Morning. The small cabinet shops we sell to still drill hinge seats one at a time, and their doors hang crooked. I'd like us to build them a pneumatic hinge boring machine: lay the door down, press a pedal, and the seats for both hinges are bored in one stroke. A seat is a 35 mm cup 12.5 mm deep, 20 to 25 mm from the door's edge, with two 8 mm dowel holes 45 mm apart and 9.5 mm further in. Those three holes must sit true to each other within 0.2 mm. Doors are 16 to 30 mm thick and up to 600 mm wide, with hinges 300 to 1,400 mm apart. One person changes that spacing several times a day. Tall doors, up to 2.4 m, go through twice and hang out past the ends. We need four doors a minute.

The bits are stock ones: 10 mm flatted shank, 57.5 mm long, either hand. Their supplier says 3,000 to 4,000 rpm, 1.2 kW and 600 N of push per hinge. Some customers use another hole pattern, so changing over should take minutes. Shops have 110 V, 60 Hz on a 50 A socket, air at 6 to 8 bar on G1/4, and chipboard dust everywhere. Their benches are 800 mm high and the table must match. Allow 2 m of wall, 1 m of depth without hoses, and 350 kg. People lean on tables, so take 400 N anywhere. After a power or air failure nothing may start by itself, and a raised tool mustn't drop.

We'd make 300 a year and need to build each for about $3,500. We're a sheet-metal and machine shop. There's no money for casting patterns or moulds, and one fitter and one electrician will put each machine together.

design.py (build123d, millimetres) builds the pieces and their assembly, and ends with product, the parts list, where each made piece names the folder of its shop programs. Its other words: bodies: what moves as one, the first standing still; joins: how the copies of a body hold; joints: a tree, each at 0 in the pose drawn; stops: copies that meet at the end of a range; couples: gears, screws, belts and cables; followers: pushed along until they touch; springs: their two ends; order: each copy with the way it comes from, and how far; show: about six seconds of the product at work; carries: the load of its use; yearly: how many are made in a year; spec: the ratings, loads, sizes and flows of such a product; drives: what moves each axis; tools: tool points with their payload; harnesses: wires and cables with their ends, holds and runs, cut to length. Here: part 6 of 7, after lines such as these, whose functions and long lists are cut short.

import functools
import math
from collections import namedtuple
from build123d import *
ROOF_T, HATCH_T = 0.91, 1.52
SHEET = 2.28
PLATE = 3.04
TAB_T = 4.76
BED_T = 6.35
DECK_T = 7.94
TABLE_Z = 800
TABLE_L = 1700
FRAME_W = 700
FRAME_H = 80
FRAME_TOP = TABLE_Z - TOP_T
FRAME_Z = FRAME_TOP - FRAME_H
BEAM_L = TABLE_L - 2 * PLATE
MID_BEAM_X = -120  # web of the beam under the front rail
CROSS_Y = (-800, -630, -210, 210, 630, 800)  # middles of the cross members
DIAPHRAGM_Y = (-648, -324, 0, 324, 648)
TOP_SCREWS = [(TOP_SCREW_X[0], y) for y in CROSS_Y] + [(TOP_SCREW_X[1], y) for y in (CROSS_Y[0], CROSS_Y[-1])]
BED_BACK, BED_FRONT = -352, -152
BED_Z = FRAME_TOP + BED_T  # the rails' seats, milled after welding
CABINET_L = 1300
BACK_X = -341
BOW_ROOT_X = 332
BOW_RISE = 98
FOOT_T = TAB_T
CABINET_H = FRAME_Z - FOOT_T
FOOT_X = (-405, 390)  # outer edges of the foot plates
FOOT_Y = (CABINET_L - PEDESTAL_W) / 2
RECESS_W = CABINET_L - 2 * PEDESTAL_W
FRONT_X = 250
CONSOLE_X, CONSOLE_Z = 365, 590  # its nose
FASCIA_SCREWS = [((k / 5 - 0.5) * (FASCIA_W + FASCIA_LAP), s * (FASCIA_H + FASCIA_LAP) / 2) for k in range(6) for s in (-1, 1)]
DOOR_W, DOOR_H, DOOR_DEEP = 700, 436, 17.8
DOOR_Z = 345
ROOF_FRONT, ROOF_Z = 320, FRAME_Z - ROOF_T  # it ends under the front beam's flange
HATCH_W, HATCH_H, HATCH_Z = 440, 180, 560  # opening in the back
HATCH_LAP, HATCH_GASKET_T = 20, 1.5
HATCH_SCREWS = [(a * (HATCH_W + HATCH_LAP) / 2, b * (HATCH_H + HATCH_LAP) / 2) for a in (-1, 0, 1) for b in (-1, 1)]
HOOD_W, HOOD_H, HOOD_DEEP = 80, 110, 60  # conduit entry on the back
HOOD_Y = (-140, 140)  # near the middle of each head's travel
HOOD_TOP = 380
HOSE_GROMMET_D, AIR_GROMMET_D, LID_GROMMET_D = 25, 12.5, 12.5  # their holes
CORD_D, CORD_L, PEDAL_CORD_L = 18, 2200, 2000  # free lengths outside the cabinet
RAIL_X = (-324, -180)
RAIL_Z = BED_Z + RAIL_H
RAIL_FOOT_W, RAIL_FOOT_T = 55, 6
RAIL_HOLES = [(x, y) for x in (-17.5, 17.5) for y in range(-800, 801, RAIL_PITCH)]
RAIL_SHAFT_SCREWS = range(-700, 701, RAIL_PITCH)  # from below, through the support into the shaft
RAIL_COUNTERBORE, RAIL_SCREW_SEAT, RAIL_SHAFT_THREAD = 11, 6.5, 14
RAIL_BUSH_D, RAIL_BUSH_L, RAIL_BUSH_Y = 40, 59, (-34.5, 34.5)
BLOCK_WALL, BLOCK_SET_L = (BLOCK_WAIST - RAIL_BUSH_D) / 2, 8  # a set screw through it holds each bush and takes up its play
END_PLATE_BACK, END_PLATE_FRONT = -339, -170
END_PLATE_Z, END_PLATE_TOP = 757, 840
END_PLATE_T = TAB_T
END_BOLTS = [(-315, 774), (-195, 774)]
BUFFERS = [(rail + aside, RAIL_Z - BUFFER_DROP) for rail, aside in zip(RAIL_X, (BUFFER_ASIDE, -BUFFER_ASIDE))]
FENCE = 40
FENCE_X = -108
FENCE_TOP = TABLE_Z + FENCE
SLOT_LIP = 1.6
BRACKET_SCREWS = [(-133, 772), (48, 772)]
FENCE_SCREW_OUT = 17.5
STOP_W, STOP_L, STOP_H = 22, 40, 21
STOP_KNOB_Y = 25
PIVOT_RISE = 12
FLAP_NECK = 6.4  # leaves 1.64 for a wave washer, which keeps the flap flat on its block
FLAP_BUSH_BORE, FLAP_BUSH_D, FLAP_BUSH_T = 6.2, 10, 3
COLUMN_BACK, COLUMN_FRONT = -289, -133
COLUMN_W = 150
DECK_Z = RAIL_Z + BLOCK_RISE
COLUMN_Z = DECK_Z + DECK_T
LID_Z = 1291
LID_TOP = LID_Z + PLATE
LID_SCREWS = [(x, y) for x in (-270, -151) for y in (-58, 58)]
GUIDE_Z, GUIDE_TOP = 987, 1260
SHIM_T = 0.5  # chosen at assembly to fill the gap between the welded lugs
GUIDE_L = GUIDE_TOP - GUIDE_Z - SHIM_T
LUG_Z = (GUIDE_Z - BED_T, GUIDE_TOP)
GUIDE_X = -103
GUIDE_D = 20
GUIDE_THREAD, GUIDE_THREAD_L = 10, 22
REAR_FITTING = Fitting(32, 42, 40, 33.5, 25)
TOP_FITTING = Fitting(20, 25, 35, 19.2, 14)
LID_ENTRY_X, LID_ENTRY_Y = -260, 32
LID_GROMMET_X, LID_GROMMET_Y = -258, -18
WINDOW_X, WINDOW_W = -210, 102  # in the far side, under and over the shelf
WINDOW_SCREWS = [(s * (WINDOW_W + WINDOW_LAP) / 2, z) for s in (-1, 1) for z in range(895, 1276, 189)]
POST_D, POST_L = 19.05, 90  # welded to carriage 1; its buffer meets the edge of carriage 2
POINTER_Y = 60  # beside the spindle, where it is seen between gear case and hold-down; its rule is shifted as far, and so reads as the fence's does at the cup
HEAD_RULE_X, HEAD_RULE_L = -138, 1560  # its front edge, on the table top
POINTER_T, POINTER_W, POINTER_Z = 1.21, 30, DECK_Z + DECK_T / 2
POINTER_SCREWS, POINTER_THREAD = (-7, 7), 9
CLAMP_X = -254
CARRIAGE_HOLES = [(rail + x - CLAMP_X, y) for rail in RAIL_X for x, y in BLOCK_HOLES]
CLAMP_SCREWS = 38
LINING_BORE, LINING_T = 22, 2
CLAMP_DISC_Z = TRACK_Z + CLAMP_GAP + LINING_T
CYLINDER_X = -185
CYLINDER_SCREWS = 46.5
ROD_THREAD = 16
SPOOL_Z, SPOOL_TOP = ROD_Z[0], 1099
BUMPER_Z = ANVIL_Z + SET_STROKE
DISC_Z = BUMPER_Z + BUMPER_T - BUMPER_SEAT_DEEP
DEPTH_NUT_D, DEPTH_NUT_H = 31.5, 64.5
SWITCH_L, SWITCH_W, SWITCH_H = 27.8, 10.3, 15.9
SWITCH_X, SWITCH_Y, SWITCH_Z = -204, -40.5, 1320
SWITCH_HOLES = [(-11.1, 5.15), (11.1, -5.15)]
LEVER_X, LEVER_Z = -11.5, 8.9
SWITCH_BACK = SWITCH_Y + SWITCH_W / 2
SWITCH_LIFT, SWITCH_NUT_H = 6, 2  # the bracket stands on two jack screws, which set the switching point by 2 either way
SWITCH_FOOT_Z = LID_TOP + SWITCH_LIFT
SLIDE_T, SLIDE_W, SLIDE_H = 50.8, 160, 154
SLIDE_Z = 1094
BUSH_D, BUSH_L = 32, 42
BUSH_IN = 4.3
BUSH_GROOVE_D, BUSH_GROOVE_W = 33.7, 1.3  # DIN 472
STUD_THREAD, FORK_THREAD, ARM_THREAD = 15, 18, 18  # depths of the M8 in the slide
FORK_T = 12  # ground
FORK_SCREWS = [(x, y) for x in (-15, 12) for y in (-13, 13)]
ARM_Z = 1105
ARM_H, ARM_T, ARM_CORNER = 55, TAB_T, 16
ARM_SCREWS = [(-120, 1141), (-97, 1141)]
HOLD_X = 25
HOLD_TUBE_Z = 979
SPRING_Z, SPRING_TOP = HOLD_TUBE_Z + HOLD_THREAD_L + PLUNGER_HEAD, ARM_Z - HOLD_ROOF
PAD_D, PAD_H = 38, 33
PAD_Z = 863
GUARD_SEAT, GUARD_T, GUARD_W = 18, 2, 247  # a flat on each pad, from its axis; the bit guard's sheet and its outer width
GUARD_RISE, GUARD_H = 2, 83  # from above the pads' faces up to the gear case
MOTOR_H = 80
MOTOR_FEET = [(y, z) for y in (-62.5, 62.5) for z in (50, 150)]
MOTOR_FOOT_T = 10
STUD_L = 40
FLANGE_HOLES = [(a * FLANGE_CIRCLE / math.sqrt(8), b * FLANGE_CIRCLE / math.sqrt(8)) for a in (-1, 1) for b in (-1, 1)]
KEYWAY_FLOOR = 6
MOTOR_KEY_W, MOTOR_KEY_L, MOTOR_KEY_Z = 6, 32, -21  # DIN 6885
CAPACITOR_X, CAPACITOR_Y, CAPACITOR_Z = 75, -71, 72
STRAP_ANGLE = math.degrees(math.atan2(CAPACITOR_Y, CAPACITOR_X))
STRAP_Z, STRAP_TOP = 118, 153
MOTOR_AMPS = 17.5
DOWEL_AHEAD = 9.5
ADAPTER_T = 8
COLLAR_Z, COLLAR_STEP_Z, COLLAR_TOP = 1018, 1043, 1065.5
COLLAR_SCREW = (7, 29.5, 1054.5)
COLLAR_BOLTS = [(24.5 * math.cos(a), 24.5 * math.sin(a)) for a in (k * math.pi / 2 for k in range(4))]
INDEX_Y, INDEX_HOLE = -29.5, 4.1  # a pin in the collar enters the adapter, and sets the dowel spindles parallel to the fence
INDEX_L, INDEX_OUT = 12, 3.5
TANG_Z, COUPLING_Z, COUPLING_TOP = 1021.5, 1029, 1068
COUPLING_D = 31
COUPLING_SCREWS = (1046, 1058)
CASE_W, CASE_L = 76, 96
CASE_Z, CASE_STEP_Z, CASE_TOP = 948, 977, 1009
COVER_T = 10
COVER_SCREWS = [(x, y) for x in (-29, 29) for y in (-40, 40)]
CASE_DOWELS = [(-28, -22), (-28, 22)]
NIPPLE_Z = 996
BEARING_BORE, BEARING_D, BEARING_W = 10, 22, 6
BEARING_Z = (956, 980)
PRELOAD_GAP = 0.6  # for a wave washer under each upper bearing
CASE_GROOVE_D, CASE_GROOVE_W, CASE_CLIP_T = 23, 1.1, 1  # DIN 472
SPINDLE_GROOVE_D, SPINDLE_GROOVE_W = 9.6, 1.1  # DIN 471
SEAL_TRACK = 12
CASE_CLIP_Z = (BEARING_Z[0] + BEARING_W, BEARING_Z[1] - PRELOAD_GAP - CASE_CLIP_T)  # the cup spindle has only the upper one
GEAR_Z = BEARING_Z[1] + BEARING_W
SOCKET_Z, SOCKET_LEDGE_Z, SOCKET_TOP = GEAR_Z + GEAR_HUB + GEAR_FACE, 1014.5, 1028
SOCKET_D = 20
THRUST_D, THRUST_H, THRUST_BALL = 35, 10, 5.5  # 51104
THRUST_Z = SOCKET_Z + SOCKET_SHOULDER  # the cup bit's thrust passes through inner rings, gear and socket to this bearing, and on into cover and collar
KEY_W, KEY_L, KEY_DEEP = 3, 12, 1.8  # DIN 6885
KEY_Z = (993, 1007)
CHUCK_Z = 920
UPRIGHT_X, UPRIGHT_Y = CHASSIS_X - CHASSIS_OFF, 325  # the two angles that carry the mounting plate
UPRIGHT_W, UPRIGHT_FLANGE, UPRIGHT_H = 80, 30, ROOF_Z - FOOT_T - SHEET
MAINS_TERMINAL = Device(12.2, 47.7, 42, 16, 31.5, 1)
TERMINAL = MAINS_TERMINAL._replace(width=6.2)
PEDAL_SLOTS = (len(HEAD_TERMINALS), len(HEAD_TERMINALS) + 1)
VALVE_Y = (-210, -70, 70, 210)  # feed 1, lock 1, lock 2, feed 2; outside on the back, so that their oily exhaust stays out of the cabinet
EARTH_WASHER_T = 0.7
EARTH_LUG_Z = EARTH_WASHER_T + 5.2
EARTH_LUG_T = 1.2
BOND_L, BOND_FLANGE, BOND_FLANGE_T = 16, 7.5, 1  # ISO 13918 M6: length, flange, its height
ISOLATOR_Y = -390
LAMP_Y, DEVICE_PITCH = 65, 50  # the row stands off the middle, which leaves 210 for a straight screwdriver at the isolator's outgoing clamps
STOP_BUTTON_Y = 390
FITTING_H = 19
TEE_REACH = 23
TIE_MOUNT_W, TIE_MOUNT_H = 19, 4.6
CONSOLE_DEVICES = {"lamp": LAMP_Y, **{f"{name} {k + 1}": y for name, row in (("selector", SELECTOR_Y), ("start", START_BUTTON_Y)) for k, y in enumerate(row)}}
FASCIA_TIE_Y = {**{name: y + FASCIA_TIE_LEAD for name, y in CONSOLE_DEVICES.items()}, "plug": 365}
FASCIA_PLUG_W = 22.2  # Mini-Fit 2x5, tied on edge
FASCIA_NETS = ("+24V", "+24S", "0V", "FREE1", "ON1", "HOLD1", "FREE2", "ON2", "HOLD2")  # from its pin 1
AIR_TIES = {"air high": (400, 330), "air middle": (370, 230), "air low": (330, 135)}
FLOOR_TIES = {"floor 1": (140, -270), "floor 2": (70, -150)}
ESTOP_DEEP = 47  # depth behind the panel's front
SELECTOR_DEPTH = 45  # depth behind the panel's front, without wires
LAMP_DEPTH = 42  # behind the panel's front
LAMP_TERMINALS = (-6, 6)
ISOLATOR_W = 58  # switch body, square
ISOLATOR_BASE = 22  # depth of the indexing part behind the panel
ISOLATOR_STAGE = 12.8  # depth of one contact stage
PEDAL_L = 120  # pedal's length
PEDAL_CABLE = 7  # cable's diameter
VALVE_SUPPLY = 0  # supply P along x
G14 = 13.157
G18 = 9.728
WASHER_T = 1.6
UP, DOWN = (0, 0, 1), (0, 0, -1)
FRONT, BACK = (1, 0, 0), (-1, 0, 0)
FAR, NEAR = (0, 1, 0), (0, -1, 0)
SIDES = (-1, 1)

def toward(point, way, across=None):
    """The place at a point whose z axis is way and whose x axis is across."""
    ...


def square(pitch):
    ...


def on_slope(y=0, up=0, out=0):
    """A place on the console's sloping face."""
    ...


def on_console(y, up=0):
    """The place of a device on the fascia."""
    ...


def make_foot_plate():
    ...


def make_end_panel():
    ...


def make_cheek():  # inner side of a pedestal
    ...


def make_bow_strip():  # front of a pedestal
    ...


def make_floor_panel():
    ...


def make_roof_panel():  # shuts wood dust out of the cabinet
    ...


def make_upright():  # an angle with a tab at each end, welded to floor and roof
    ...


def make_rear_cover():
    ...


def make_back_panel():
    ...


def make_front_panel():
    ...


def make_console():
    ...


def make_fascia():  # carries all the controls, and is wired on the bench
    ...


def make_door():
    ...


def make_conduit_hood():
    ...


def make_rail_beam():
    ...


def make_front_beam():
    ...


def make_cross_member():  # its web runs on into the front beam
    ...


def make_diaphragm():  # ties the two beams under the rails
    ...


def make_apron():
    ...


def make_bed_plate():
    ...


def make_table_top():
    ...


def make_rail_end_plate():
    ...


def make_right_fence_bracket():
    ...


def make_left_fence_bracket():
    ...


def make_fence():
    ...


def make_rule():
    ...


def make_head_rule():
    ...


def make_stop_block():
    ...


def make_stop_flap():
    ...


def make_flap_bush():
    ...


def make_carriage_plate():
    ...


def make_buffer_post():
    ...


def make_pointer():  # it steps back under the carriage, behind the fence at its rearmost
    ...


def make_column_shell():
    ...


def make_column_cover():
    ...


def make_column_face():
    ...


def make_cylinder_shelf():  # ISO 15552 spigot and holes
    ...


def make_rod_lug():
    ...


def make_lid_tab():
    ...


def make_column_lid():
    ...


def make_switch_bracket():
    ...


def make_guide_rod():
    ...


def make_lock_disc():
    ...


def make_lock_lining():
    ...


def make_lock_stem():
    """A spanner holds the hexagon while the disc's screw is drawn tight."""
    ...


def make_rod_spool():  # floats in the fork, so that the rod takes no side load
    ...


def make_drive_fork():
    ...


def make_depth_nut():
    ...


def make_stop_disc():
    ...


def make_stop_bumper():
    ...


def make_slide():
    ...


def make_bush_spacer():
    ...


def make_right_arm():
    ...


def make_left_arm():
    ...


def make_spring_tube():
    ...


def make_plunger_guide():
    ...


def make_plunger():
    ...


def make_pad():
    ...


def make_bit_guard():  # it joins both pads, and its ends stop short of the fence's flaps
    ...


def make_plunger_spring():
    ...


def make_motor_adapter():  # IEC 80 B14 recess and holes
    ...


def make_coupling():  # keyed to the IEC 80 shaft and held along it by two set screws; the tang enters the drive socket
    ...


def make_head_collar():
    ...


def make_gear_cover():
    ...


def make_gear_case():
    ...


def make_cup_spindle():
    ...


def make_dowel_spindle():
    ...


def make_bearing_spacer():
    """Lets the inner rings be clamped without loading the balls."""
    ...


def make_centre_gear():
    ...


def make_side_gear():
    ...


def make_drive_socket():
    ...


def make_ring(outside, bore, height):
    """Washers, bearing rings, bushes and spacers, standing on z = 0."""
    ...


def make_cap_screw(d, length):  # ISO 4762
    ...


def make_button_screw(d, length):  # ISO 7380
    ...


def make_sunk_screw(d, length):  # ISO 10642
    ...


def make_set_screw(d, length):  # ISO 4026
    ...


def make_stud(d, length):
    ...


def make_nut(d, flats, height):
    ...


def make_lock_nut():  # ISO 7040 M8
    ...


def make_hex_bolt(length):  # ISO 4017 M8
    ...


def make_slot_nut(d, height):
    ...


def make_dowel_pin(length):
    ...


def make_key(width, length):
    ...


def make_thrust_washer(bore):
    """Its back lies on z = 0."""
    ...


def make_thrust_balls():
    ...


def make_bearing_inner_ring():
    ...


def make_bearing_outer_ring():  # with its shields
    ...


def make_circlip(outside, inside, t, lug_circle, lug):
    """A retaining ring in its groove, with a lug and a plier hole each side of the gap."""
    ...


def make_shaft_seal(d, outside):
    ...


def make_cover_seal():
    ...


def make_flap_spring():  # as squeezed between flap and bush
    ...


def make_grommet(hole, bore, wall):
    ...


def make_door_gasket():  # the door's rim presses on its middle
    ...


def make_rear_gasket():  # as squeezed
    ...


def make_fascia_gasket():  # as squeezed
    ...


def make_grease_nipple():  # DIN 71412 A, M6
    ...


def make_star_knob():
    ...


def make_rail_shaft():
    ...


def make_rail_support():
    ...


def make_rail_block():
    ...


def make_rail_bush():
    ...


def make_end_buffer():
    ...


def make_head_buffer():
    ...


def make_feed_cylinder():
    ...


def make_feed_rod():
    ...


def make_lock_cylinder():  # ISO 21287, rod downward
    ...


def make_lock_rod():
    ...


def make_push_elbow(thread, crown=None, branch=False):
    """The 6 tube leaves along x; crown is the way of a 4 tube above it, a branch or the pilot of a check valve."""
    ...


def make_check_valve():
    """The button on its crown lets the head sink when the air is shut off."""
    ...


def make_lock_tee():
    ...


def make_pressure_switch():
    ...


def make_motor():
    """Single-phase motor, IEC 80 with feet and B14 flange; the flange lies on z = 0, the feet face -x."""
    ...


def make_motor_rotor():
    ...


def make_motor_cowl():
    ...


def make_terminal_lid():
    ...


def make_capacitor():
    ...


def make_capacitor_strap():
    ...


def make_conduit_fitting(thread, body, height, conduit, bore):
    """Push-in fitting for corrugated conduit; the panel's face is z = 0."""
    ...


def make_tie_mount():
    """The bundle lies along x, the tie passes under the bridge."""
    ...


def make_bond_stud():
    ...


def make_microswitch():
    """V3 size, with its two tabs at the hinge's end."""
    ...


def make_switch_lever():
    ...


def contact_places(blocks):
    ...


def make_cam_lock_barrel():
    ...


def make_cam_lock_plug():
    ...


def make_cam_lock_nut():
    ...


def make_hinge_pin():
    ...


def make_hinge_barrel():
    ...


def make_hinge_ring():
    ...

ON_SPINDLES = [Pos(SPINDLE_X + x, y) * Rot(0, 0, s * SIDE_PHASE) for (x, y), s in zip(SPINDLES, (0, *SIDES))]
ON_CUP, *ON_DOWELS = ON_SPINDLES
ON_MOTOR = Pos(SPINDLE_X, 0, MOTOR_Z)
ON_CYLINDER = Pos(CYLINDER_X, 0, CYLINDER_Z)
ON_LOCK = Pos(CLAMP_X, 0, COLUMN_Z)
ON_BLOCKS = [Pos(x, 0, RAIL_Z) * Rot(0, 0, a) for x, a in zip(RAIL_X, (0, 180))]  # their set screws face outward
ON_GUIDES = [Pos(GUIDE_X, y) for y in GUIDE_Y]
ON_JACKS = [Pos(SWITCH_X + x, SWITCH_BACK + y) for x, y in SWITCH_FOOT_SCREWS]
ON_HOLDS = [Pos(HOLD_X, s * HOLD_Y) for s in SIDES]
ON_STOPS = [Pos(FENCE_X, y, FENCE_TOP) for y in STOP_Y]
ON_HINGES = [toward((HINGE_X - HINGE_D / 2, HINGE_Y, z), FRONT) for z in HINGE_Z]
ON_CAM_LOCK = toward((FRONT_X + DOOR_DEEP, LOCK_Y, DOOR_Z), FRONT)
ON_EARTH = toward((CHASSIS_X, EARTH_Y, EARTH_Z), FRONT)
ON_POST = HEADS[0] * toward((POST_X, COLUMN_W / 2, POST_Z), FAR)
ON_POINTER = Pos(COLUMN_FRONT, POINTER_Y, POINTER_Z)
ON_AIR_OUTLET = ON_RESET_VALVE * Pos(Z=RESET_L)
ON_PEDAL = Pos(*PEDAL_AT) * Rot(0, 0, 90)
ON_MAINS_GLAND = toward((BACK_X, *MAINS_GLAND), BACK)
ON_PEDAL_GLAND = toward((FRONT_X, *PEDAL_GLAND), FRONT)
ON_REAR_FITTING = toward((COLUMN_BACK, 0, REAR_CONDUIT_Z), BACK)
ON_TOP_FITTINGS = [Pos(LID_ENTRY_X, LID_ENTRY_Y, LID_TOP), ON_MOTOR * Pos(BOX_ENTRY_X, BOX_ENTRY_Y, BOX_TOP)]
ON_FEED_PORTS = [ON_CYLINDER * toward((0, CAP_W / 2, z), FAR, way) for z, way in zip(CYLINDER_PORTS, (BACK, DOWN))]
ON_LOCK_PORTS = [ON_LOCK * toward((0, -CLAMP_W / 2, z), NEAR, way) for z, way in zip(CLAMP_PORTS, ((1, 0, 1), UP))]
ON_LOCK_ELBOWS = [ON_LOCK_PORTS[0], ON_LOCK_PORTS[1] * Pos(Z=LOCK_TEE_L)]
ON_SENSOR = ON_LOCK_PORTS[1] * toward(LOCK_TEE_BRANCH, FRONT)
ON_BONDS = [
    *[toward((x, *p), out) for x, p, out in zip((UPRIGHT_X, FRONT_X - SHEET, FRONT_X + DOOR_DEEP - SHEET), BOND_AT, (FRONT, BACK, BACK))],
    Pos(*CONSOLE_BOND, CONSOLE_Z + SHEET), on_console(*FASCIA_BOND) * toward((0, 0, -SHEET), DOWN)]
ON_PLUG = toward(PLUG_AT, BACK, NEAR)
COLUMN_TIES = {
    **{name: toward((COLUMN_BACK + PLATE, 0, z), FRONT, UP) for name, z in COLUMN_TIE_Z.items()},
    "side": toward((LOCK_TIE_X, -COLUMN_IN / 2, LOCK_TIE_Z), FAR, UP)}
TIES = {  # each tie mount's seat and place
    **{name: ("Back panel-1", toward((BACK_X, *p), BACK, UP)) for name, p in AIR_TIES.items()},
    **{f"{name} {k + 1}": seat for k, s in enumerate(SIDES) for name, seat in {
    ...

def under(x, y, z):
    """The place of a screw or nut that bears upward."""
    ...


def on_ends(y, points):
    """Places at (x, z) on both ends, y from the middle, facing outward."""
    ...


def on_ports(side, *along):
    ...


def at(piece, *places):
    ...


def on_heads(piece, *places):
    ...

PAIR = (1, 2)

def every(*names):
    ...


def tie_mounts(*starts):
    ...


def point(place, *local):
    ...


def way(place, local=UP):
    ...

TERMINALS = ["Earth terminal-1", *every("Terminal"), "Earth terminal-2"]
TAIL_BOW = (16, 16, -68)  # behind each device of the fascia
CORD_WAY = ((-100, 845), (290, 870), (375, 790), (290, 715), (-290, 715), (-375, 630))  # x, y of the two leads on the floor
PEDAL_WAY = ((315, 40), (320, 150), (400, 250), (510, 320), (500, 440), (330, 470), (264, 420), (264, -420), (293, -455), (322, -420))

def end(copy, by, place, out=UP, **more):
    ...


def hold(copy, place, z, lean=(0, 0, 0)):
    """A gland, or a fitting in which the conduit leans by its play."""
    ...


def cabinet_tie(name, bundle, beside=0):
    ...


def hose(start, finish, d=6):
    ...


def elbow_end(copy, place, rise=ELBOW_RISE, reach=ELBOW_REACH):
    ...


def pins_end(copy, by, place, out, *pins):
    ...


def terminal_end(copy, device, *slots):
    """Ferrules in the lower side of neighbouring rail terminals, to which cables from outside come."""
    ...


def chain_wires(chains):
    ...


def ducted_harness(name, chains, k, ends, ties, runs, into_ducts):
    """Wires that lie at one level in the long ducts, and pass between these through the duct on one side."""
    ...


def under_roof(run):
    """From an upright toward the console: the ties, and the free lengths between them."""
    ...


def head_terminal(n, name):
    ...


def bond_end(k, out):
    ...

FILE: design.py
def power_harness():
    total, depth = 2 * MOTOR_AMPS, -SHEET - ISOLATOR_BASE - ISOLATOR_STAGE / 2
    ends = {
        "plate": end("Earth nut-1", "ring M6", Pos(*point(ON_EARTH, 0, 0, EARTH_LUG_Z)), UP, row=list(FRONT)),
        "cabinet": bond_end(1, DOWN),
        **{f"isolator {side}": pins_end("Isolator body-1", "ferrule", on_console(ISOLATOR_Y), (s, 0, 0), *[(s * (ISOLATOR_W / 2 - 1.5), p * ISOLATOR_W / 4, depth) for p in SIDES])
           for side, s in zip(("in", "out"), SIDES)}}
    chains = [  # net, wire, amps, and the terminals that it links in turn
        *[chain for p, net, colour in ((1, "L", "black"), (2, "N", "white")) for chain in (
            (net, f"16 mm2 {colour}", total, f"Mains terminal-{p} top.1", f"isolator in.{p}"),
            (f"{net}4", f"16 mm2 {colour}", total, f"isolator out.{p}", f"Main breaker-1 top.{p}"),
            (f"{net}0", f"16 mm2 {colour}", total, f"Main breaker-1 low.{p}", f"Distribution block-{p} low.2"),
            *[(f"{net}0", f"10 mm2 {colour}", amps, f"Distribution block-{p} top.{k + 1}", f"{copy} top.{p}")
              for k, (copy, amps) in enumerate(zip(every("Motor breaker", "Control breaker"), (MOTOR_AMPS, MOTOR_AMPS, 0.5)))],
            (f"{net}3", f"1.5 mm2 {colour}", 0.5, f"Control breaker-1 low.{p}", f"Power supply-1 low.{p}"))],
        *[(f"{net}{n}", f"6 mm2 {colour}" if net in "LMN" else f"4 mm2 {colour}", MOTOR_AMPS, a, b) for n in PAIR for net, colour, a, b in (
            ("L", "black", f"Motor breaker-{n} low.1", f"Contactor-{n} top.1"),
            ("M", "white", f"Motor breaker-{n} low.2", f"Motor breaker-{n} top.3"),  # the overload release needs current in all three poles
            ("N", "white", f"Motor breaker-{n} low.3", f"Contactor-{n} top.2"),
            ("U", "black", f"Contactor-{n} low.1", head_terminal(n, "U")),
            ("V", "white", f"Contactor-{n} low.2", head_terminal(n, "V")))],
        ("PE", "10 mm2 green-yellow", 0, "Mains earth terminal-1 top.1", "cabinet.1"),
        ("PE", "1.5 mm2 green-yellow", 0, "Mains earth terminal-2 top.1", "Power supply-1 low.3"),
        ("PE", "4 mm2 green-yellow", 0, "Earth terminal-1 top.1", "plate.1")]
    roof = under_roof("power")
    runs = [roof, [roof[-1], 365, [215, -440, 610], [290, -455, 630], "isolator in"], [roof[-1], 350, [205, -300, 600], [285, -315, 625], "isolator out"]]
    return ducted_harness("Power wiring", chains, 0, ends, dict.fromkeys(roof[::2], 18), runs, ["upright power", "plate", "cabinet"])


def fascia_pin(net):
    return f"plug.{FASCIA_NETS.index(net) + 1}"


def fascia_plug(out, mate):
    place = TIES["fascia plug"][1] * Pos(Z=TIE_MOUNT_H + FASCIA_PLUG_W / 2)
    return end(*tie_mounts("fascia plug"), "Mini-Fit 2x5", place, out, row=way(place), mates=f"{mate}.plug")


def fascia_harness():
    first, second = contact_places(2)
    blocks = {  # each contact block: its piece, its device and its place in that
        **{f"selector {k}": (f"Selector contacts-{k}", f"selector {k}", first) for k in range(1, 5)},
        **{f"selector {k} NC": (f"Selector contacts-{k}", f"selector {k}", second) for k in (2, 3)},
        **{f"start {n}": (f"Start button contacts-{n}", f"start {n}", 0) for n in PAIR}}
    ends = {
        **{name: pins_end(copy, "screw", on_console(CONSOLE_DEVICES[device]), DOWN, *[(u, 15 * p, 2 - SELECTOR_DEPTH) for p in SIDES]) for name, (copy, device, u) in blocks.items()},
        **{f"stop {k}": pins_end("Emergency stop contacts-1", "screw", on_console(STOP_BUTTON_Y), DOWN, *[(u, 14 * p, 1 - ESTOP_DEEP) for p in SIDES])
           for k, u in zip(PAIR, (first, second))},
        "lamp": pins_end("Lamp-1", "screw", on_console(LAMP_Y), DOWN, *[(0, v, 2 - LAMP_DEPTH) for v in LAMP_TERMINALS]),
        "plug": fascia_plug(BACK, "Control wiring")}
    live = [
        ("+24V", 1.5, fascia_pin("+24V"), "stop 1.1"),
        ("+24E", 1.5, "stop 1.2", "stop 2.1"),
        ("+24S", 1.5, fascia_pin("+24S"), "stop 2.2", "selector 3 NC.1", "selector 3.1", "lamp.1", "selector 2 NC.1", "selector 2.1"),
        *[chain for n, motor, lock in ((1, "selector 1", "selector 2"), (2, "selector 4", "selector 3")) for chain in (
            (f"FREE{n}", 0.2, f"{lock}.2", fascia_pin(f"FREE{n}")),
            (f"LOCKED{n}", 0.25, f"{lock} NC.2", f"{motor}.1"),
            (f"ON{n}", 0.25, f"{motor}.2", f"start {n}.1", fascia_pin(f"ON{n}")),
            (f"HOLD{n}", 0.25, f"start {n}.2", fascia_pin(f"HOLD{n}")))]]
    chains = [*[(net, "0.75 mm2 red", *rest) for net, *rest in live], ("0V", "0.75 mm2 blue", 0.02, fascia_pin("0V"), "lamp.2")]
    row = sorted(CONSOLE_DEVICES, key=CONSOLE_DEVICES.get, reverse=True)
    return {
        "name": "Fascia wiring",
        "after": "Isolator knob-1",
        "ends": ends,
        "holds": {f"fascia {device}": cabinet_tie(f"fascia {device}", 9) for device in row},
        "runs": [
            *[[f"fascia {row[0]}", length, name] for name, length in (("plug", 55), ("stop 1", 150), ("stop 2", 165))],
            *[[f"fascia {a}", FASCIA_TIE_Y[a] - FASCIA_TIE_Y[b] + 1, f"fascia {b}"] for a, b in zip(row, row[1:])],
            *[[f"fascia {device}", 118, point(on_console(CONSOLE_DEVICES[device]), *TAIL_BOW), name]
              for device in row for name in ends if name.startswith(device)]],
        "wires": chain_wires(chains)}


def control_harness():
    live = [  # a contactor's coil lies between its pins 6, a relay's between its pins 1; the relay's upper pin 2 changes over from the lower pin 2 to the lower pin 3
        ("+24V", 1.5, "Power supply-1 top.1", fascia_pin("+24V")),
        ("+24S", 0.6, fascia_pin("+24S"), f"{TERMINALS[PEDAL_SLOTS[0]]} top.1"),
        ("PEDAL", 0.6, f"{TERMINALS[PEDAL_SLOTS[1]]} top.1", "Contactor-1 low.4", "Contactor-2 low.4"),
        *[chain for n in PAIR for chain in (
            (f"FREE{n}", 0.2, fascia_pin(f"FREE{n}"), head_terminal(n, "FREE")),
            (f"ON{n}", 0.25, fascia_pin(f"ON{n}"), f"Contactor-{n} top.5"),
            (f"HOLD{n}", 0.25, fascia_pin(f"HOLD{n}"), f"Contactor-{n} low.5", f"Motor breaker-{n} low.4"),
            (f"RUN{n}", 0.25, f"Motor breaker-{n} top.4", head_terminal(n, "RUN")),
            (f"COOL{n}", 0.25, head_terminal(n, "COOL"), head_terminal(n, "AIR")),
            (f"CLAMPED{n}", 0.25, head_terminal(n, "CLAMPED"), f"Contactor-{n} top.6"),
            (f"ARMED{n}", 0.3, f"Contactor-{n} top.4", f"Relay-{n} top.2", head_terminal(n, "ARMED")),
            (f"DEPTH{n}", 0.05, head_terminal(n, "DEPTH"), f"Relay-{n} low.3", f"Relay-{n} top.1"),
            (f"FEED{n}", 0.2, f"Relay-{n} low.2", head_terminal(n, "FEED")))]]
    chains = [
        *[(net, "0.75 mm2 red", *rest) for net, *rest in live],
        ("0V", "0.75 mm2 blue", 0.7, "Power supply-1 top.3", "Relay-2 low.1", "Relay-1 low.1", "Contactor-2 low.6", "Contactor-1 low.6"),
        ("0V", "0.75 mm2 blue", 0.02, "Power supply-1 top.3", fascia_pin("0V")),
        ("0V", "0.75 mm2 blue", 0.8, "Power supply-1 top.4", *[head_terminal(n, f"{net} 0V") for n, net in ((2, "FEED"), (2, "FREE"), (1, "FREE"), (1, "FEED"))]),
        ("0V>PE", "0.75 mm2 green-yellow", 0, "Power supply-1 top.4", "Earth terminal-2 top.1")]
    roof = under_roof("control")
    runs = [roof, {"via": [roof[-1], 360, [220, 410, 610], [305, 425, 650], "plug"], "cover": "braid"}]
    return ducted_harness("Control wiring", chains, 1, {"plug": fascia_plug(FRONT, "Fascia wiring")}, dict.fromkeys(roof[::2], 9), runs, ["upright control"])


def earth_straps():
    return [{
        "name": "Door earth strap",
        "ends": {"cabinet": bond_end(2, FAR), "door": bond_end(3, UP)},
        "runs": [["cabinet", 225, [FRONT_X - 25, -300, 300], "door"]],
        "wires": [["PE", "cabinet.1", "door.1", "6 mm2 green-yellow flex", 0]],
    }, {
        "name": "Fascia earth strap",
        "after": "Bond nut-4",
        "ends": {"console": bond_end(4, NEAR), "fascia": bond_end(5, FAR)},
        "runs": [["console", 260, [255, -200, 625], "fascia"]],
        "wires": [["PE", "console.1", "fascia.1", "6 mm2 green-yellow flex", 0]],
    }]

def supply_harnesses():
    tees = list(zip(every("Supply elbow", "Supply tee"), on_ports(-1, VALVE_SUPPLY)))[::-1]
    return [{
        "name": "Mains cord",
        "ends": {"supply": end("Mains plug-1", "mould", ON_PLUG, DOWN), "terminals": terminal_end("Mains terminal-1", MAINS_TERMINAL, 2, 3, 1)},
        "holds": {"gland": hold("Mains gland-1", ON_MAINS_GLAND, 10), "cord": cabinet_tie("cord", CORD_D + 0.2)},
        "runs": [["supply", CORD_L, *[[*p, CORD_D / 2] for p in CORD_WAY], "cord", 345, "gland", 470, "terminals"]],
        "cables": [{"kind": "3x10 rubber cable", "d": CORD_D, "from": "supply", "to": "terminals",
                    "cores": [["L", "1", "1", "black", 2 * MOTOR_AMPS], ["N", "2", "2", "white", 2 * MOTOR_AMPS], ["PE", "3", "3", "green-yellow", 0]]}],
    }, {
        "name": "Pedal cable",
        "ends": {"pedal": end("Foot switch-1", "lead", ON_PEDAL * Pos(0, PEDAL_L / 2 + 26, 10), FAR), "terminals": terminal_end(TERMINALS[PEDAL_SLOTS[0]], TERMINAL, *PEDAL_SLOTS)},
        "holds": {"gland": hold("Pedal gland-1", ON_PEDAL_GLAND, 6), **{name: cabinet_tie(name, 7.2) for name in FLOOR_TIES}},
        "runs": [["pedal", PEDAL_CORD_L, *[[*p, PEDAL_CABLE / 2] for p in PEDAL_WAY], "gland", 146, "floor 1", 140, "floor 2", 272, "terminals"]],
        "cables": [{"kind": "2x0.75 rubber cable", "d": PEDAL_CABLE, "from": "pedal", "to": "terminals",
                    "cores": [["+24S", "1", "1", "red", 0.6], ["PEDAL", "2", "2", "black", 0.6]]}],
    }, {
        "name": "Air supply hose",
        "ends": {"unit": end("Air outlet fitting-1", "fitting", ON_AIR_OUTLET * Pos(Z=FITTING_H)), "tee": elbow_end(*tees[0], reach=-TEE_REACH)},
        "holds": {name: cabinet_tie(name, 8.2) for name in AIR_TIES},
        "runs": [["unit", 104, "air high", 109, "air middle", 109, "air low", 125, "tee"]],
        "cables": [hose("unit", "tee", 8)],
    }, *[{
        "name": f"Air link {k + 1}",
        "ends": {"in": elbow_end(*a, reach=TEE_REACH), "out": elbow_end(*b, reach=-TEE_REACH)},
        "runs": [["in", VALVE_Y[1] - VALVE_Y[0] - 2 * TEE_REACH, "out"]],
        "cables": [hose("in", "out", 8)],
    } for k, (a, b) in enumerate(zip(tees, tees[1:]))]]


if __name__ == "__main__":
    assembly = Compound(children=[
        *at(make_foot_plate(), *[Pos(x, s * FOOT_Y) * Rot(0, 0, a) for x, a in zip(FOOT_X, (180, 0)) for s in SIDES]),  # Foot plate
        Pos(0, 0, FOOT_T) * make_floor_panel(),  # Floor panel-1
        *at(make_end_panel(), *[Pos(0, s * (CABINET_L - SHEET) / 2, FOOT_T) for s in SIDES]),  # End panel
        *at(make_cheek(), *[Pos(0, s * (RECESS_W + SHEET) / 2, FOOT_T) for s in SIDES]),  # Cheek
        *at(make_bow_strip(), *[Pos(BOW_ROOT_X + BOW_RISE, s * FOOT_Y, FOOT_T + CABINET_H / 2) for s in SIDES]),  # Bow strip
        Pos(BACK_X, 0, 0) * make_back_panel(),  # Back panel-1
        Pos(0, 0, ROOF_Z) * make_roof_panel(),  # Roof panel-1
        *at(make_upright(), *[Pos(UPRIGHT_X, s * UPRIGHT_Y, ROOF_Z - UPRIGHT_H / 2) * Rot(a, 0, 0) for s, a in zip(SIDES, (180, 0))]),  # Upright
        Pos(BACK_X - HATCH_GASKET_T, 0, HATCH_Z) * make_rear_gasket(),  # Rear gasket-1
        Pos(BACK_X - HATCH_GASKET_T - HATCH_T, 0, HATCH_Z) * make_rear_cover(),  # Rear cover-1
        *at(make_button_screw(4, 8), *[toward((BACK_X - HATCH_GASKET_T - HATCH_T, y, HATCH_Z + z), BACK) for y, z in HATCH_SCREWS]),  # Rear cover screw
        Pos(FRONT_X, 0, 0) * make_front_panel(),  # Front panel-1
        Pos(CONSOLE_X, 0, CONSOLE_Z) * make_console(),  # Console-1
        on_slope() * make_fascia_gasket(),  # Fascia gasket-1
        on_console(0) * make_fascia(),  # Fascia-1
        *at(make_button_screw(4, 8), *[on_console(*p) for p in FASCIA_SCREWS]),  # Fascia screw
        *at(make_conduit_hood(), *[Pos(BACK_X - HOOD_DEEP, y, HOOD_TOP - HOOD_H / 2) * Rot(0, 0, 180) for y in HOOD_Y]),  # Conduit hood
        Pos(FRONT_X + DOOR_DEEP, 0, DOOR_Z) * make_door(),  # Door-1
        Pos(FRONT_X, 0, DOOR_Z) * make_door_gasket(),  # Door gasket-1
        *at(make_bond_stud(), *ON_BONDS),  # Bond stud
        *at(make_ring(11, 6.4, EARTH_WASHER_T), *[p * Pos(Z=BOND_FLANGE_T + EARTH_LUG_T) for p in ON_BONDS]),  # Bond washer
        *at(make_nut(6, 10, 5.2), *[p * Pos(Z=BOND_FLANGE_T + EARTH_LUG_T + EARTH_WASHER_T) * Rot(0, 0, a) for p, a in zip(ON_BONDS, (0, 30, 30, 0, 30))]),  # Bond nut
        *at(make_hinge_pin(), *ON_HINGES),  # Hinge pin
        *at(make_hinge_ring(), *ON_HINGES),  # Hinge ring
        *at(make_hinge_barrel(), *ON_HINGES),  # Hinge barrel
        ON_CAM_LOCK * make_cam_lock_barrel(),  # Cam lock barrel-1
        ON_CAM_LOCK * make_cam_lock_plug(),  # Cam lock plug-1
        ON_CAM_LOCK * make_cam_lock_nut(),  # Cam lock nut-1
        *at(make_rail_beam(), Pos(-FRAME_W / 2, 0, FRAME_Z) * Rot(0, 0, 180), Pos(MID_BEAM_X, 0, FRAME_Z)),  # Rail beam
        Pos(FRAME_W / 2, 0, FRAME_Z) * make_front_beam(),  # Front beam-1
        *at(make_cross_member(), *[Pos(MID_BEAM_X, y, FRAME_Z) for y in CROSS_Y]),  # Cross member
        *at(make_diaphragm(), *[Pos((MID_BEAM_X - FRAME_W / 2) / 2, y, FRAME_Z + FRAME_H / 2) for y in DIAPHRAGM_Y]),  # Diaphragm
        *at(make_apron(), *[Pos(0, s * (TABLE_L - PLATE) / 2, FRAME_Z) for s in SIDES]),  # Apron
        Pos(BED_BACK, 0, FRAME_TOP) * make_bed_plate(),  # Bed plate-1
        *at(make_nut(8, 14, 6.5), *[p * under(0, 0, 0) for p in on_ends(BEAM_L / 2, END_BOLTS)]),  # End plate nut
        *at(make_nut(6, 11, 5), *[p * under(0, 0, 0) for p in on_ends(BEAM_L / 2, BRACKET_SCREWS)]),  # Bracket nut
        *at(make_nut(6, 11, 5), *[under(x, y, FRAME_TOP - PLATE) for x, y in TOP_SCREWS]),  # Table nut
        Pos(0, 0, TABLE_Z) * make_table_top(),  # Table top-1
        Pos(HEAD_RULE_X, POINTER_Y, TABLE_Z) * make_head_rule(),  # Head rule-1
        *at(make_sunk_screw(6, 25), *[Pos(x, y, TABLE_Z) for x, y in TOP_SCREWS]),  # Table screw
        *at(make_rail_support(), *[Pos(x, 0, BED_Z) for x in RAIL_X]),  # Rail support
        *at(make_rail_shaft(), *[Pos(x, 0, RAIL_Z) for x in RAIL_X]),  # Rail shaft
        *at(make_cap_screw(6, 25), *[under(x, y, BED_Z + RAIL_SCREW_SEAT) for y in RAIL_SHAFT_SCREWS for x in RAIL_X]),  # Rail shaft screw
        *at(make_cap_screw(6, 12), *[Pos(rail + x, y, BED_Z + RAIL_FOOT_T) for rail in RAIL_X for x, y in RAIL_HOLES]),  # Rail screw
        *at(make_rail_end_plate(), *[Pos(END_PLATE_BACK, s * (TABLE_L + END_PLATE_T) / 2, END_PLATE_Z) for s in SIDES]),  # Rail end plate
        *at(make_end_buffer(), *on_ends(TABLE_L / 2, BUFFERS)),  # End buffer
        *at(make_ring(19, 8.4, WASHER_T), *on_ends(TABLE_L / 2 + END_PLATE_T, END_BOLTS)),  # End plate washer
        *at(make_hex_bolt(16), *on_ends(TABLE_L / 2 + END_PLATE_T + WASHER_T, END_BOLTS)),  # End plate bolt
        Pos(0, -TABLE_L / 2, TABLE_Z) * make_left_fence_bracket(),  # Left fence bracket-1
        Pos(0, TABLE_L / 2, TABLE_Z) * make_right_fence_bracket(),  # Right fence bracket-1
        *at(make_ring(15, 6.4, WASHER_T), *on_ends(TABLE_L / 2 + PLATE, BRACKET_SCREWS)),  # Bracket washer
        *at(make_cap_screw(6, 16), *on_ends(TABLE_L / 2 + PLATE + WASHER_T, BRACKET_SCREWS)),  # Bracket screw
        Pos(FENCE_X, 0, TABLE_Z + FENCE / 2) * make_fence(),  # Fence-1
        Pos(FENCE_X + FENCE / 2 - 0.5, 0, FENCE_TOP) * make_rule(),  # Rule-1
        *at(make_slot_nut(8, 5), *[Pos(FENCE_X, s * (TABLE_L / 2 + FENCE_SCREW_OUT), TABLE_Z + SLOT_LIP) for s in SIDES]),  # Fence nut
        *at(make_cap_screw(8, 12), *[under(FENCE_X, s * (TABLE_L / 2 + FENCE_SCREW_OUT), TABLE_Z - PLATE) for s in SIDES]),  # Fence screw
        *at(make_stop_block(), *ON_STOPS),  # Stop block
        *at(make_slot_nut(6, 10), *[p * under(0, STOP_KNOB_Y, -SLOT_LIP) for p in ON_STOPS]),  # Stop nut
        *at(make_ring(12, 6.4, WASHER_T), *[p * Pos(0, STOP_KNOB_Y, STOP_H) for p in ON_STOPS]),  # Stop washer
        *at(make_star_knob(), *[p * Pos(0, STOP_KNOB_Y, STOP_H + WASHER_T) for p in ON_STOPS]),  # Stop knob
        *at(make_stop_flap(), *[p * Pos(Z=PIVOT_RISE) for p in ON_STOPS]),  # Stop flap
        *at(make_flap_spring(), *[p * toward((0, -TAB_T, PIVOT_RISE), NEAR) for p in ON_STOPS]),  # Flap spring
        *at(make_flap_bush(), *[p * toward((0, 0, PIVOT_RISE), NEAR) for p in ON_STOPS]),  # Flap bush
        *at(make_cap_screw(6, 20), *[p * toward((0, -FLAP_NECK - FLAP_BUSH_T, PIVOT_RISE), NEAR) for p in ON_STOPS]),  # Flap screw
        *on_heads(make_carriage_plate(), Pos(CLAMP_X, 0, DECK_Z)),  # Carriage plate
        *on_heads(make_column_shell(), Pos(COLUMN_BACK, 0, COLUMN_Z)),  # Column shell
        *on_heads(make_column_face(), Pos(COLUMN_FRONT, 0, COLUMN_Z)),  # Column face
        *on_heads(make_column_cover(), Pos(WINDOW_X, COLUMN_W / 2 + HATCH_T, COLUMN_Z)),  # Column cover
        *on_heads(make_button_screw(5, 8), *[toward((WINDOW_X + x, COLUMN_W / 2 + HATCH_T, z), FAR) for x, z in WINDOW_SCREWS]),  # Column cover screw
        ON_POST * make_buffer_post(),  # Buffer post-1
        ON_POST * Pos(Z=POST_L) * make_head_buffer(),  # Head buffer-1
        *on_heads(make_pointer(), ON_POINTER),  # Pointer
        *on_heads(make_button_screw(4, 8), *[ON_POINTER * toward((POINTER_T, y, 0), FRONT) for y in POINTER_SCREWS]),  # Pointer screw
        *on_heads(make_cylinder_shelf(), ON_CYLINDER),  # Cylinder shelf
        *on_heads(make_rod_lug(), *[Pos(GUIDE_X, 0, z) for z in LUG_Z]),  # Rod lug
        *on_heads(make_lid_tab(), *[Pos(x, y, LID_Z) * Rot(0, 0, 180 * (y < 0)) for x, y in LID_SCREWS]),  # Lid tab
        *on_heads(make_column_lid(), Pos(CYLINDER_X, 0, LID_Z)),  # Column lid
        *on_heads(make_button_screw(6, 10), *[Pos(x, y, LID_TOP) for x, y in LID_SCREWS]),  # Lid screw
        *on_heads(make_rail_block(), *ON_BLOCKS),  # Rail block
        *on_heads(make_rail_bush(), *[p * Pos(Y=y) for p in ON_BLOCKS for y in RAIL_BUSH_Y]),  # Rail bush
        *on_heads(make_set_screw(6, BLOCK_SET_L), *[p * toward((-RAIL_BUSH_D / 2 - BLOCK_SET_L, y, 0), BACK) for p in ON_BLOCKS for y in RAIL_BUSH_Y]),  # Rail bush screw
        *on_heads(make_cap_screw(6, 16), *[ON_LOCK * Pos(x, y) for x, y in CARRIAGE_HOLES]),  # Block screw
        *on_heads(make_guide_rod(), *[p * Pos(Z=GUIDE_Z) for p in ON_GUIDES]),  # Guide rod
        *on_heads(make_ring(16, GUIDE_THREAD + 0.06, SHIM_T), *[p * Pos(Z=GUIDE_Z + GUIDE_L) for p in ON_GUIDES]),  # Rod shim
        *on_heads(make_button_screw(10, 25), *[p * end for end in (under(0, 0, LUG_Z[0]), Pos(Z=LUG_Z[1] + BED_T)) for p in ON_GUIDES]),  # Rod screw
        *on_heads(make_lock_cylinder(), ON_LOCK),  # Lock cylinder
        *on_heads(make_lock_rod(), ON_LOCK),  # Lock rod
        *on_heads(make_cap_screw(6, 16), *[ON_LOCK * under(x, y, -DECK_T) for x, y in square(CLAMP_SCREWS)]),  # Lock cylinder screw
        *on_heads(make_push_elbow(G18), *ON_LOCK_ELBOWS),  # Lock elbow
        *on_heads(make_lock_tee(), ON_LOCK_PORTS[1]),  # Lock tee
        *on_heads(make_pressure_switch(), ON_SENSOR),  # Pressure switch
        *on_heads(make_lock_stem(), Pos(CLAMP_X, 0, CLAMP_DISC_Z + DECK_T)),  # Lock stem
        *on_heads(make_lock_disc(), Pos(CLAMP_X, 0, CLAMP_DISC_Z)),  # Lock disc
        *on_heads(make_lock_lining(), Pos(CLAMP_X, 0, CLAMP_DISC_Z - LINING_T)),  # Lock lining
        *on_heads(make_sunk_screw(8, 45), under(CLAMP_X, 0, CLAMP_DISC_Z)),  # Lock disc screw
        *on_heads(make_feed_cylinder(), ON_CYLINDER),  # Feed cylinder
        *on_heads(make_feed_rod(), ON_CYLINDER),  # Feed rod
        *on_heads(make_cap_screw(8, 20), *[ON_CYLINDER * under(x, y, -DECK_T) for x, y in square(CYLINDER_SCREWS)]),  # Feed cylinder screw
        *on_heads(make_check_valve(), ON_FEED_PORTS[0]),  # Check valve
        *on_heads(make_push_elbow(G14, FRONT, branch=True), ON_FEED_PORTS[1]),  # Feed elbow
        *on_heads(make_rod_spool(), Pos(CYLINDER_X, 0, SPOOL_Z)),  # Rod spool
        *on_heads(make_nut(ROD_THREAD, 24, 8), Pos(CYLINDER_X, 0, SPOOL_TOP)),  # Spool nut
        *on_heads(make_depth_nut(), Pos(CYLINDER_X, 0, DISC_Z)),  # Depth nut
        *on_heads(make_stop_disc(), Pos(CYLINDER_X, 0, DISC_Z)),  # Stop disc
        *on_heads(make_stop_bumper(), Pos(CYLINDER_X, 0, BUMPER_Z)),  # Stop bumper
        *on_heads(make_nut(ROD_THREAD, 24, 8), Pos(CYLINDER_X, 0, DISC_Z + DEPTH_NUT_H)),  # Jam nut
        *on_heads(make_switch_bracket(), Pos(SWITCH_X, SWITCH_BACK, SWITCH_FOOT_Z)),  # Switch bracket
        *on_heads(make_button_screw(4, 16), *[p * Pos(Z=SWITCH_FOOT_Z + PLATE) for p in ON_JACKS]),  # Switch bracket screw
        *on_heads(make_nut(4, 7, SWITCH_NUT_H), *[p * Pos(Z=z) for z in (SWITCH_FOOT_Z - SWITCH_NUT_H, LID_TOP) for p in ON_JACKS]),  # Switch bracket nut
        *on_heads(make_microswitch(), Pos(SWITCH_X, SWITCH_Y, SWITCH_Z)),  # Microswitch
        *on_heads(make_switch_lever(), Pos(SWITCH_X, SWITCH_Y, SWITCH_Z) * Pos(LEVER_X, 0, LEVER_Z)),  # Switch lever
        *on_heads(make_button_screw(3, 14), *[Pos(SWITCH_X, SWITCH_Y, SWITCH_Z) * toward((x, -SWITCH_W / 2, z), NEAR) for x, z in SWITCH_HOLES]),  # Switch screw
        *on_heads(make_grommet(LID_GROMMET_D, 8, PLATE), Pos(LID_GROMMET_X, LID_GROMMET_Y, LID_Z)),  # Lid grommet
        *on_heads(make_conduit_fitting(*REAR_FITTING), ON_REAR_FITTING),  # Rear fitting
        *on_heads(make_nut(REAR_FITTING.thread, 37, 5), ON_REAR_FITTING * under(0, 0, -PLATE)),  # Rear fitting nut
        *on_heads(make_conduit_fitting(*TOP_FITTING), *ON_TOP_FITTINGS),  # Top fitting
        *on_heads(make_nut(TOP_FITTING.thread, TOP_FITTING.body, 5), under(LID_ENTRY_X, LID_ENTRY_Y, LID_Z)),  # Top fitting nut
        *on_heads(make_tie_mount(), *COLUMN_TIES.values()),  # Column tie mount
        *on_heads(make_slide(), Pos(GUIDE_X, 0, SLIDE_Z)),  # Slide
        *on_heads(make_ring(BUSH_D, GUIDE_D + 0.03, BUSH_L), *[p * Pos(Z=SLIDE_Z + z) for z in (BUSH_IN, SLIDE_H - BUSH_IN - BUSH_L) for p in ON_GUIDES]),  # Ball bush
        *on_heads(make_bush_spacer(), *[p * Pos(Z=SLIDE_Z + BUSH_IN + BUSH_L) for p in ON_GUIDES]),  # Bush spacer
        *on_heads(make_circlip(BUSH_GROOVE_D, 28.5, 1.2, 26.5, 5), *[p * Pos(Z=SLIDE_Z + z) for z in (BUSH_IN - 1.2, SLIDE_H - BUSH_IN) for p in ON_GUIDES]),  # Bush circlip
        *on_heads(make_drive_fork(), Pos(GUIDE_X, 0, SLIDE_Z - FORK_T)),  # Drive fork
        *on_heads(make_sunk_screw(8, 25), *[under(GUIDE_X + x, y, SLIDE_Z - FORK_T) for x, y in FORK_SCREWS]),  # Fork screw
        *on_heads(make_left_arm(), Pos(0, -SLIDE_W / 2, ARM_Z)),  # Left arm
        *on_heads(make_right_arm(), Pos(0, SLIDE_W / 2, ARM_Z)),  # Right arm
        *on_heads(make_ring(16, 8.4, WASHER_T), *on_ends(SLIDE_W / 2 + ARM_T, ARM_SCREWS)),  # Arm washer
        *on_heads(make_cap_screw(8, 20), *on_ends(SLIDE_W / 2 + ARM_T + WASHER_T, ARM_SCREWS)),  # Arm screw
        *on_heads(make_spring_tube(), *[p * Pos(Z=HOLD_TUBE_Z) for p in ON_HOLDS]),  # Spring tube
        *on_heads(make_cap_screw(6, 16), *[p * Pos(Z=ARM_Z + ARM_T) for p in ON_HOLDS]),  # Tube screw
        *on_heads(make_plunger_guide(), *[p * Pos(Z=HOLD_TUBE_Z) for p in ON_HOLDS]),  # Plunger guide
        *on_heads(make_plunger_spring(), *[p * Pos(Z=SPRING_Z) for p in ON_HOLDS]),  # Plunger spring
        *on_heads(make_plunger(), *[p * Pos(Z=PAD_Z + PAD_H) for p in ON_HOLDS]),  # Plunger
        *on_heads(make_pad(), *[p * Pos(Z=PAD_Z) for p in ON_HOLDS]),  # Pad
        *on_heads(make_bit_guard(), Pos(HOLD_X, 0, PAD_Z + GUARD_RISE)),  # Bit guard
        *on_heads(make_button_screw(5, 10), *[p * toward((GUARD_SEAT + GUARD_T, 0, PAD_Z + PAD_H / 2), FRONT) for p in ON_HOLDS]),  # Guard screw
        *on_heads(make_motor(), ON_MOTOR),  # Motor
        *on_heads(make_motor_rotor(), ON_MOTOR),  # Motor rotor
        *on_heads(make_motor_cowl(), ON_MOTOR),  # Motor cowl
        *on_heads(make_terminal_lid(), ON_MOTOR),  # Terminal lid
        *on_heads(make_capacitor(), ON_MOTOR * Pos(CAPACITOR_X, CAPACITOR_Y, CAPACITOR_Z)),  # Capacitor
        *on_heads(make_capacitor_strap(), ON_MOTOR * Pos(CAPACITOR_X, CAPACITOR_Y, STRAP_Z) * Rot(0, 0, STRAP_ANGLE)),  # Capacitor strap
        *on_heads(make_stud(8, STUD_L), *[ON_MOTOR * toward((STUD_L - STUD_THREAD - MOTOR_H, y, z), FRONT) for y, z in MOTOR_FEET]),  # Motor stud
        *on_heads(make_ring(16, 8.4, WASHER_T), *[ON_MOTOR * toward((MOTOR_FOOT_T - MOTOR_H, y, z), FRONT) for y, z in MOTOR_FEET]),  # Motor washer
        *on_heads(make_lock_nut(), *[ON_MOTOR * toward((MOTOR_FOOT_T + WASHER_T - MOTOR_H, y, z), FRONT, UP) for y, z in MOTOR_FEET]),  # Motor nut
        *on_heads(make_coupling(), ON_CUP * Pos(Z=COUPLING_Z)),  # Coupling
        *on_heads(make_key(MOTOR_KEY_W, MOTOR_KEY_L), ON_MOTOR * Pos(KEYWAY_FLOOR, 0, MOTOR_KEY_Z)),  # Motor key
        *on_heads(make_set_screw(6, 6), *[ON_CUP * toward((-COUPLING_D / 2, 0, z), BACK) for z in COUPLING_SCREWS]),  # Coupling screw
        *on_heads(make_motor_adapter(), ON_MOTOR),  # Motor adapter
        *on_heads(make_sunk_screw(6, 16), *[ON_MOTOR * under(x, y, -ADAPTER_T) for x, y in FLANGE_HOLES]),  # Adapter screw
        *on_heads(make_head_collar(), ON_CUP * Pos(Z=COLLAR_Z)),  # Head collar
        *on_heads(make_cap_screw(6, 20), ON_CUP * toward(COLLAR_SCREW, FRONT)),  # Collar clamp screw
        *on_heads(make_sunk_screw(5, 16), *[ON_CUP * under(x, y, CASE_TOP) for x, y in COLLAR_BOLTS]),  # Collar screw
        *on_heads(make_gear_cover(), ON_CUP * Pos(Z=CASE_TOP)),  # Gear cover
        *on_heads(make_cover_seal(), ON_CUP * under(0, 0, COLLAR_Z)),  # Cover seal
        *on_heads(make_cap_screw(6, 20), *[ON_CUP * Pos(x, y, CASE_TOP + COVER_T) for x, y in COVER_SCREWS]),  # Cover screw

        *on_heads(make_dowel_pin(INDEX_L), ON_CUP * under(0, INDEX_Y, COLLAR_TOP + INDEX_OUT)),  # Index pin
        *on_heads(make_dowel_pin(16), *[ON_CUP * Pos(x, y, CASE_TOP - 9) for x, y in CASE_DOWELS]),  # Cover dowel
        *on_heads(make_gear_case(), ON_CUP * Pos(Z=CASE_Z)),  # Gear case
        *on_heads(make_grease_nipple(), ON_CUP * toward((DOWEL_AHEAD, CASE_L / 2, NIPPLE_Z), FAR)),  # Grease nipple
        *on_heads(make_circlip(CASE_GROOVE_D, 19, CASE_CLIP_T, 18, 3.6), *[p * Pos(Z=z) for z, seats in zip(CASE_CLIP_Z, (ON_DOWELS, ON_SPINDLES)) for p in seats]),  # Bearing circlip
        *on_heads(make_ring(21.8, 17, PRELOAD_GAP + 0.2), *[p * Pos(Z=BEARING_Z[1] - PRELOAD_GAP) for p in ON_SPINDLES]),  # Preload washer
        *on_heads(make_bearing_outer_ring(), *[p * Pos(Z=z) for z in BEARING_Z for p in ON_SPINDLES]),  # Bearing outer ring
        *on_heads(make_bearing_inner_ring(), *[p * Pos(Z=z) for z in BEARING_Z for p in ON_SPINDLES]),  # Bearing inner ring
        *on_heads(make_bearing_spacer(), *[p * Pos(Z=BEARING_Z[0] + BEARING_W) for p in ON_SPINDLES]),  # Bearing spacer
        *on_heads(make_shaft_seal(SEAL_TRACK, BEARING_D), *[p * Pos(Z=CASE_Z) for p in ON_SPINDLES]),  # Spindle seal
        *on_heads(make_cup_spindle(), ON_CUP * Pos(Z=CHUCK_Z)),  # Cup spindle
        *on_heads(make_dowel_spindle(), *[p * Pos(Z=CHUCK_Z) for p in ON_DOWELS]),  # Dowel spindle
        *on_heads(make_key(KEY_W, KEY_L), *[p * Pos(BEARING_BORE / 2 - KEY_DEEP, 0, KEY_Z[0]) for p in ON_SPINDLES], ON_CUP * Pos(BEARING_BORE / 2 - KEY_DEEP, 0, KEY_Z[1])),  # Key
        *on_heads(make_centre_gear(), ON_CUP * Pos(Z=GEAR_Z)),  # Centre gear
        *on_heads(make_side_gear(), *[p * Pos(Z=GEAR_Z) for p in ON_DOWELS]),  # Side gear
        *on_heads(make_circlip(12.8, SPINDLE_GROOVE_D, 1, 13.5, 3.2), *[p * Pos(Z=SOCKET_Z) for p in ON_DOWELS]),  # Gear circlip
        *on_heads(make_drive_socket(), ON_CUP * Pos(Z=SOCKET_Z)),  # Drive socket
        *on_heads(make_thrust_washer(SOCKET_D), ON_CUP * Pos(Z=THRUST_Z)),  # Thrust shaft washer
        *on_heads(make_thrust_balls(), ON_CUP * Pos(Z=THRUST_Z + THRUST_H / 2)),  # Thrust balls
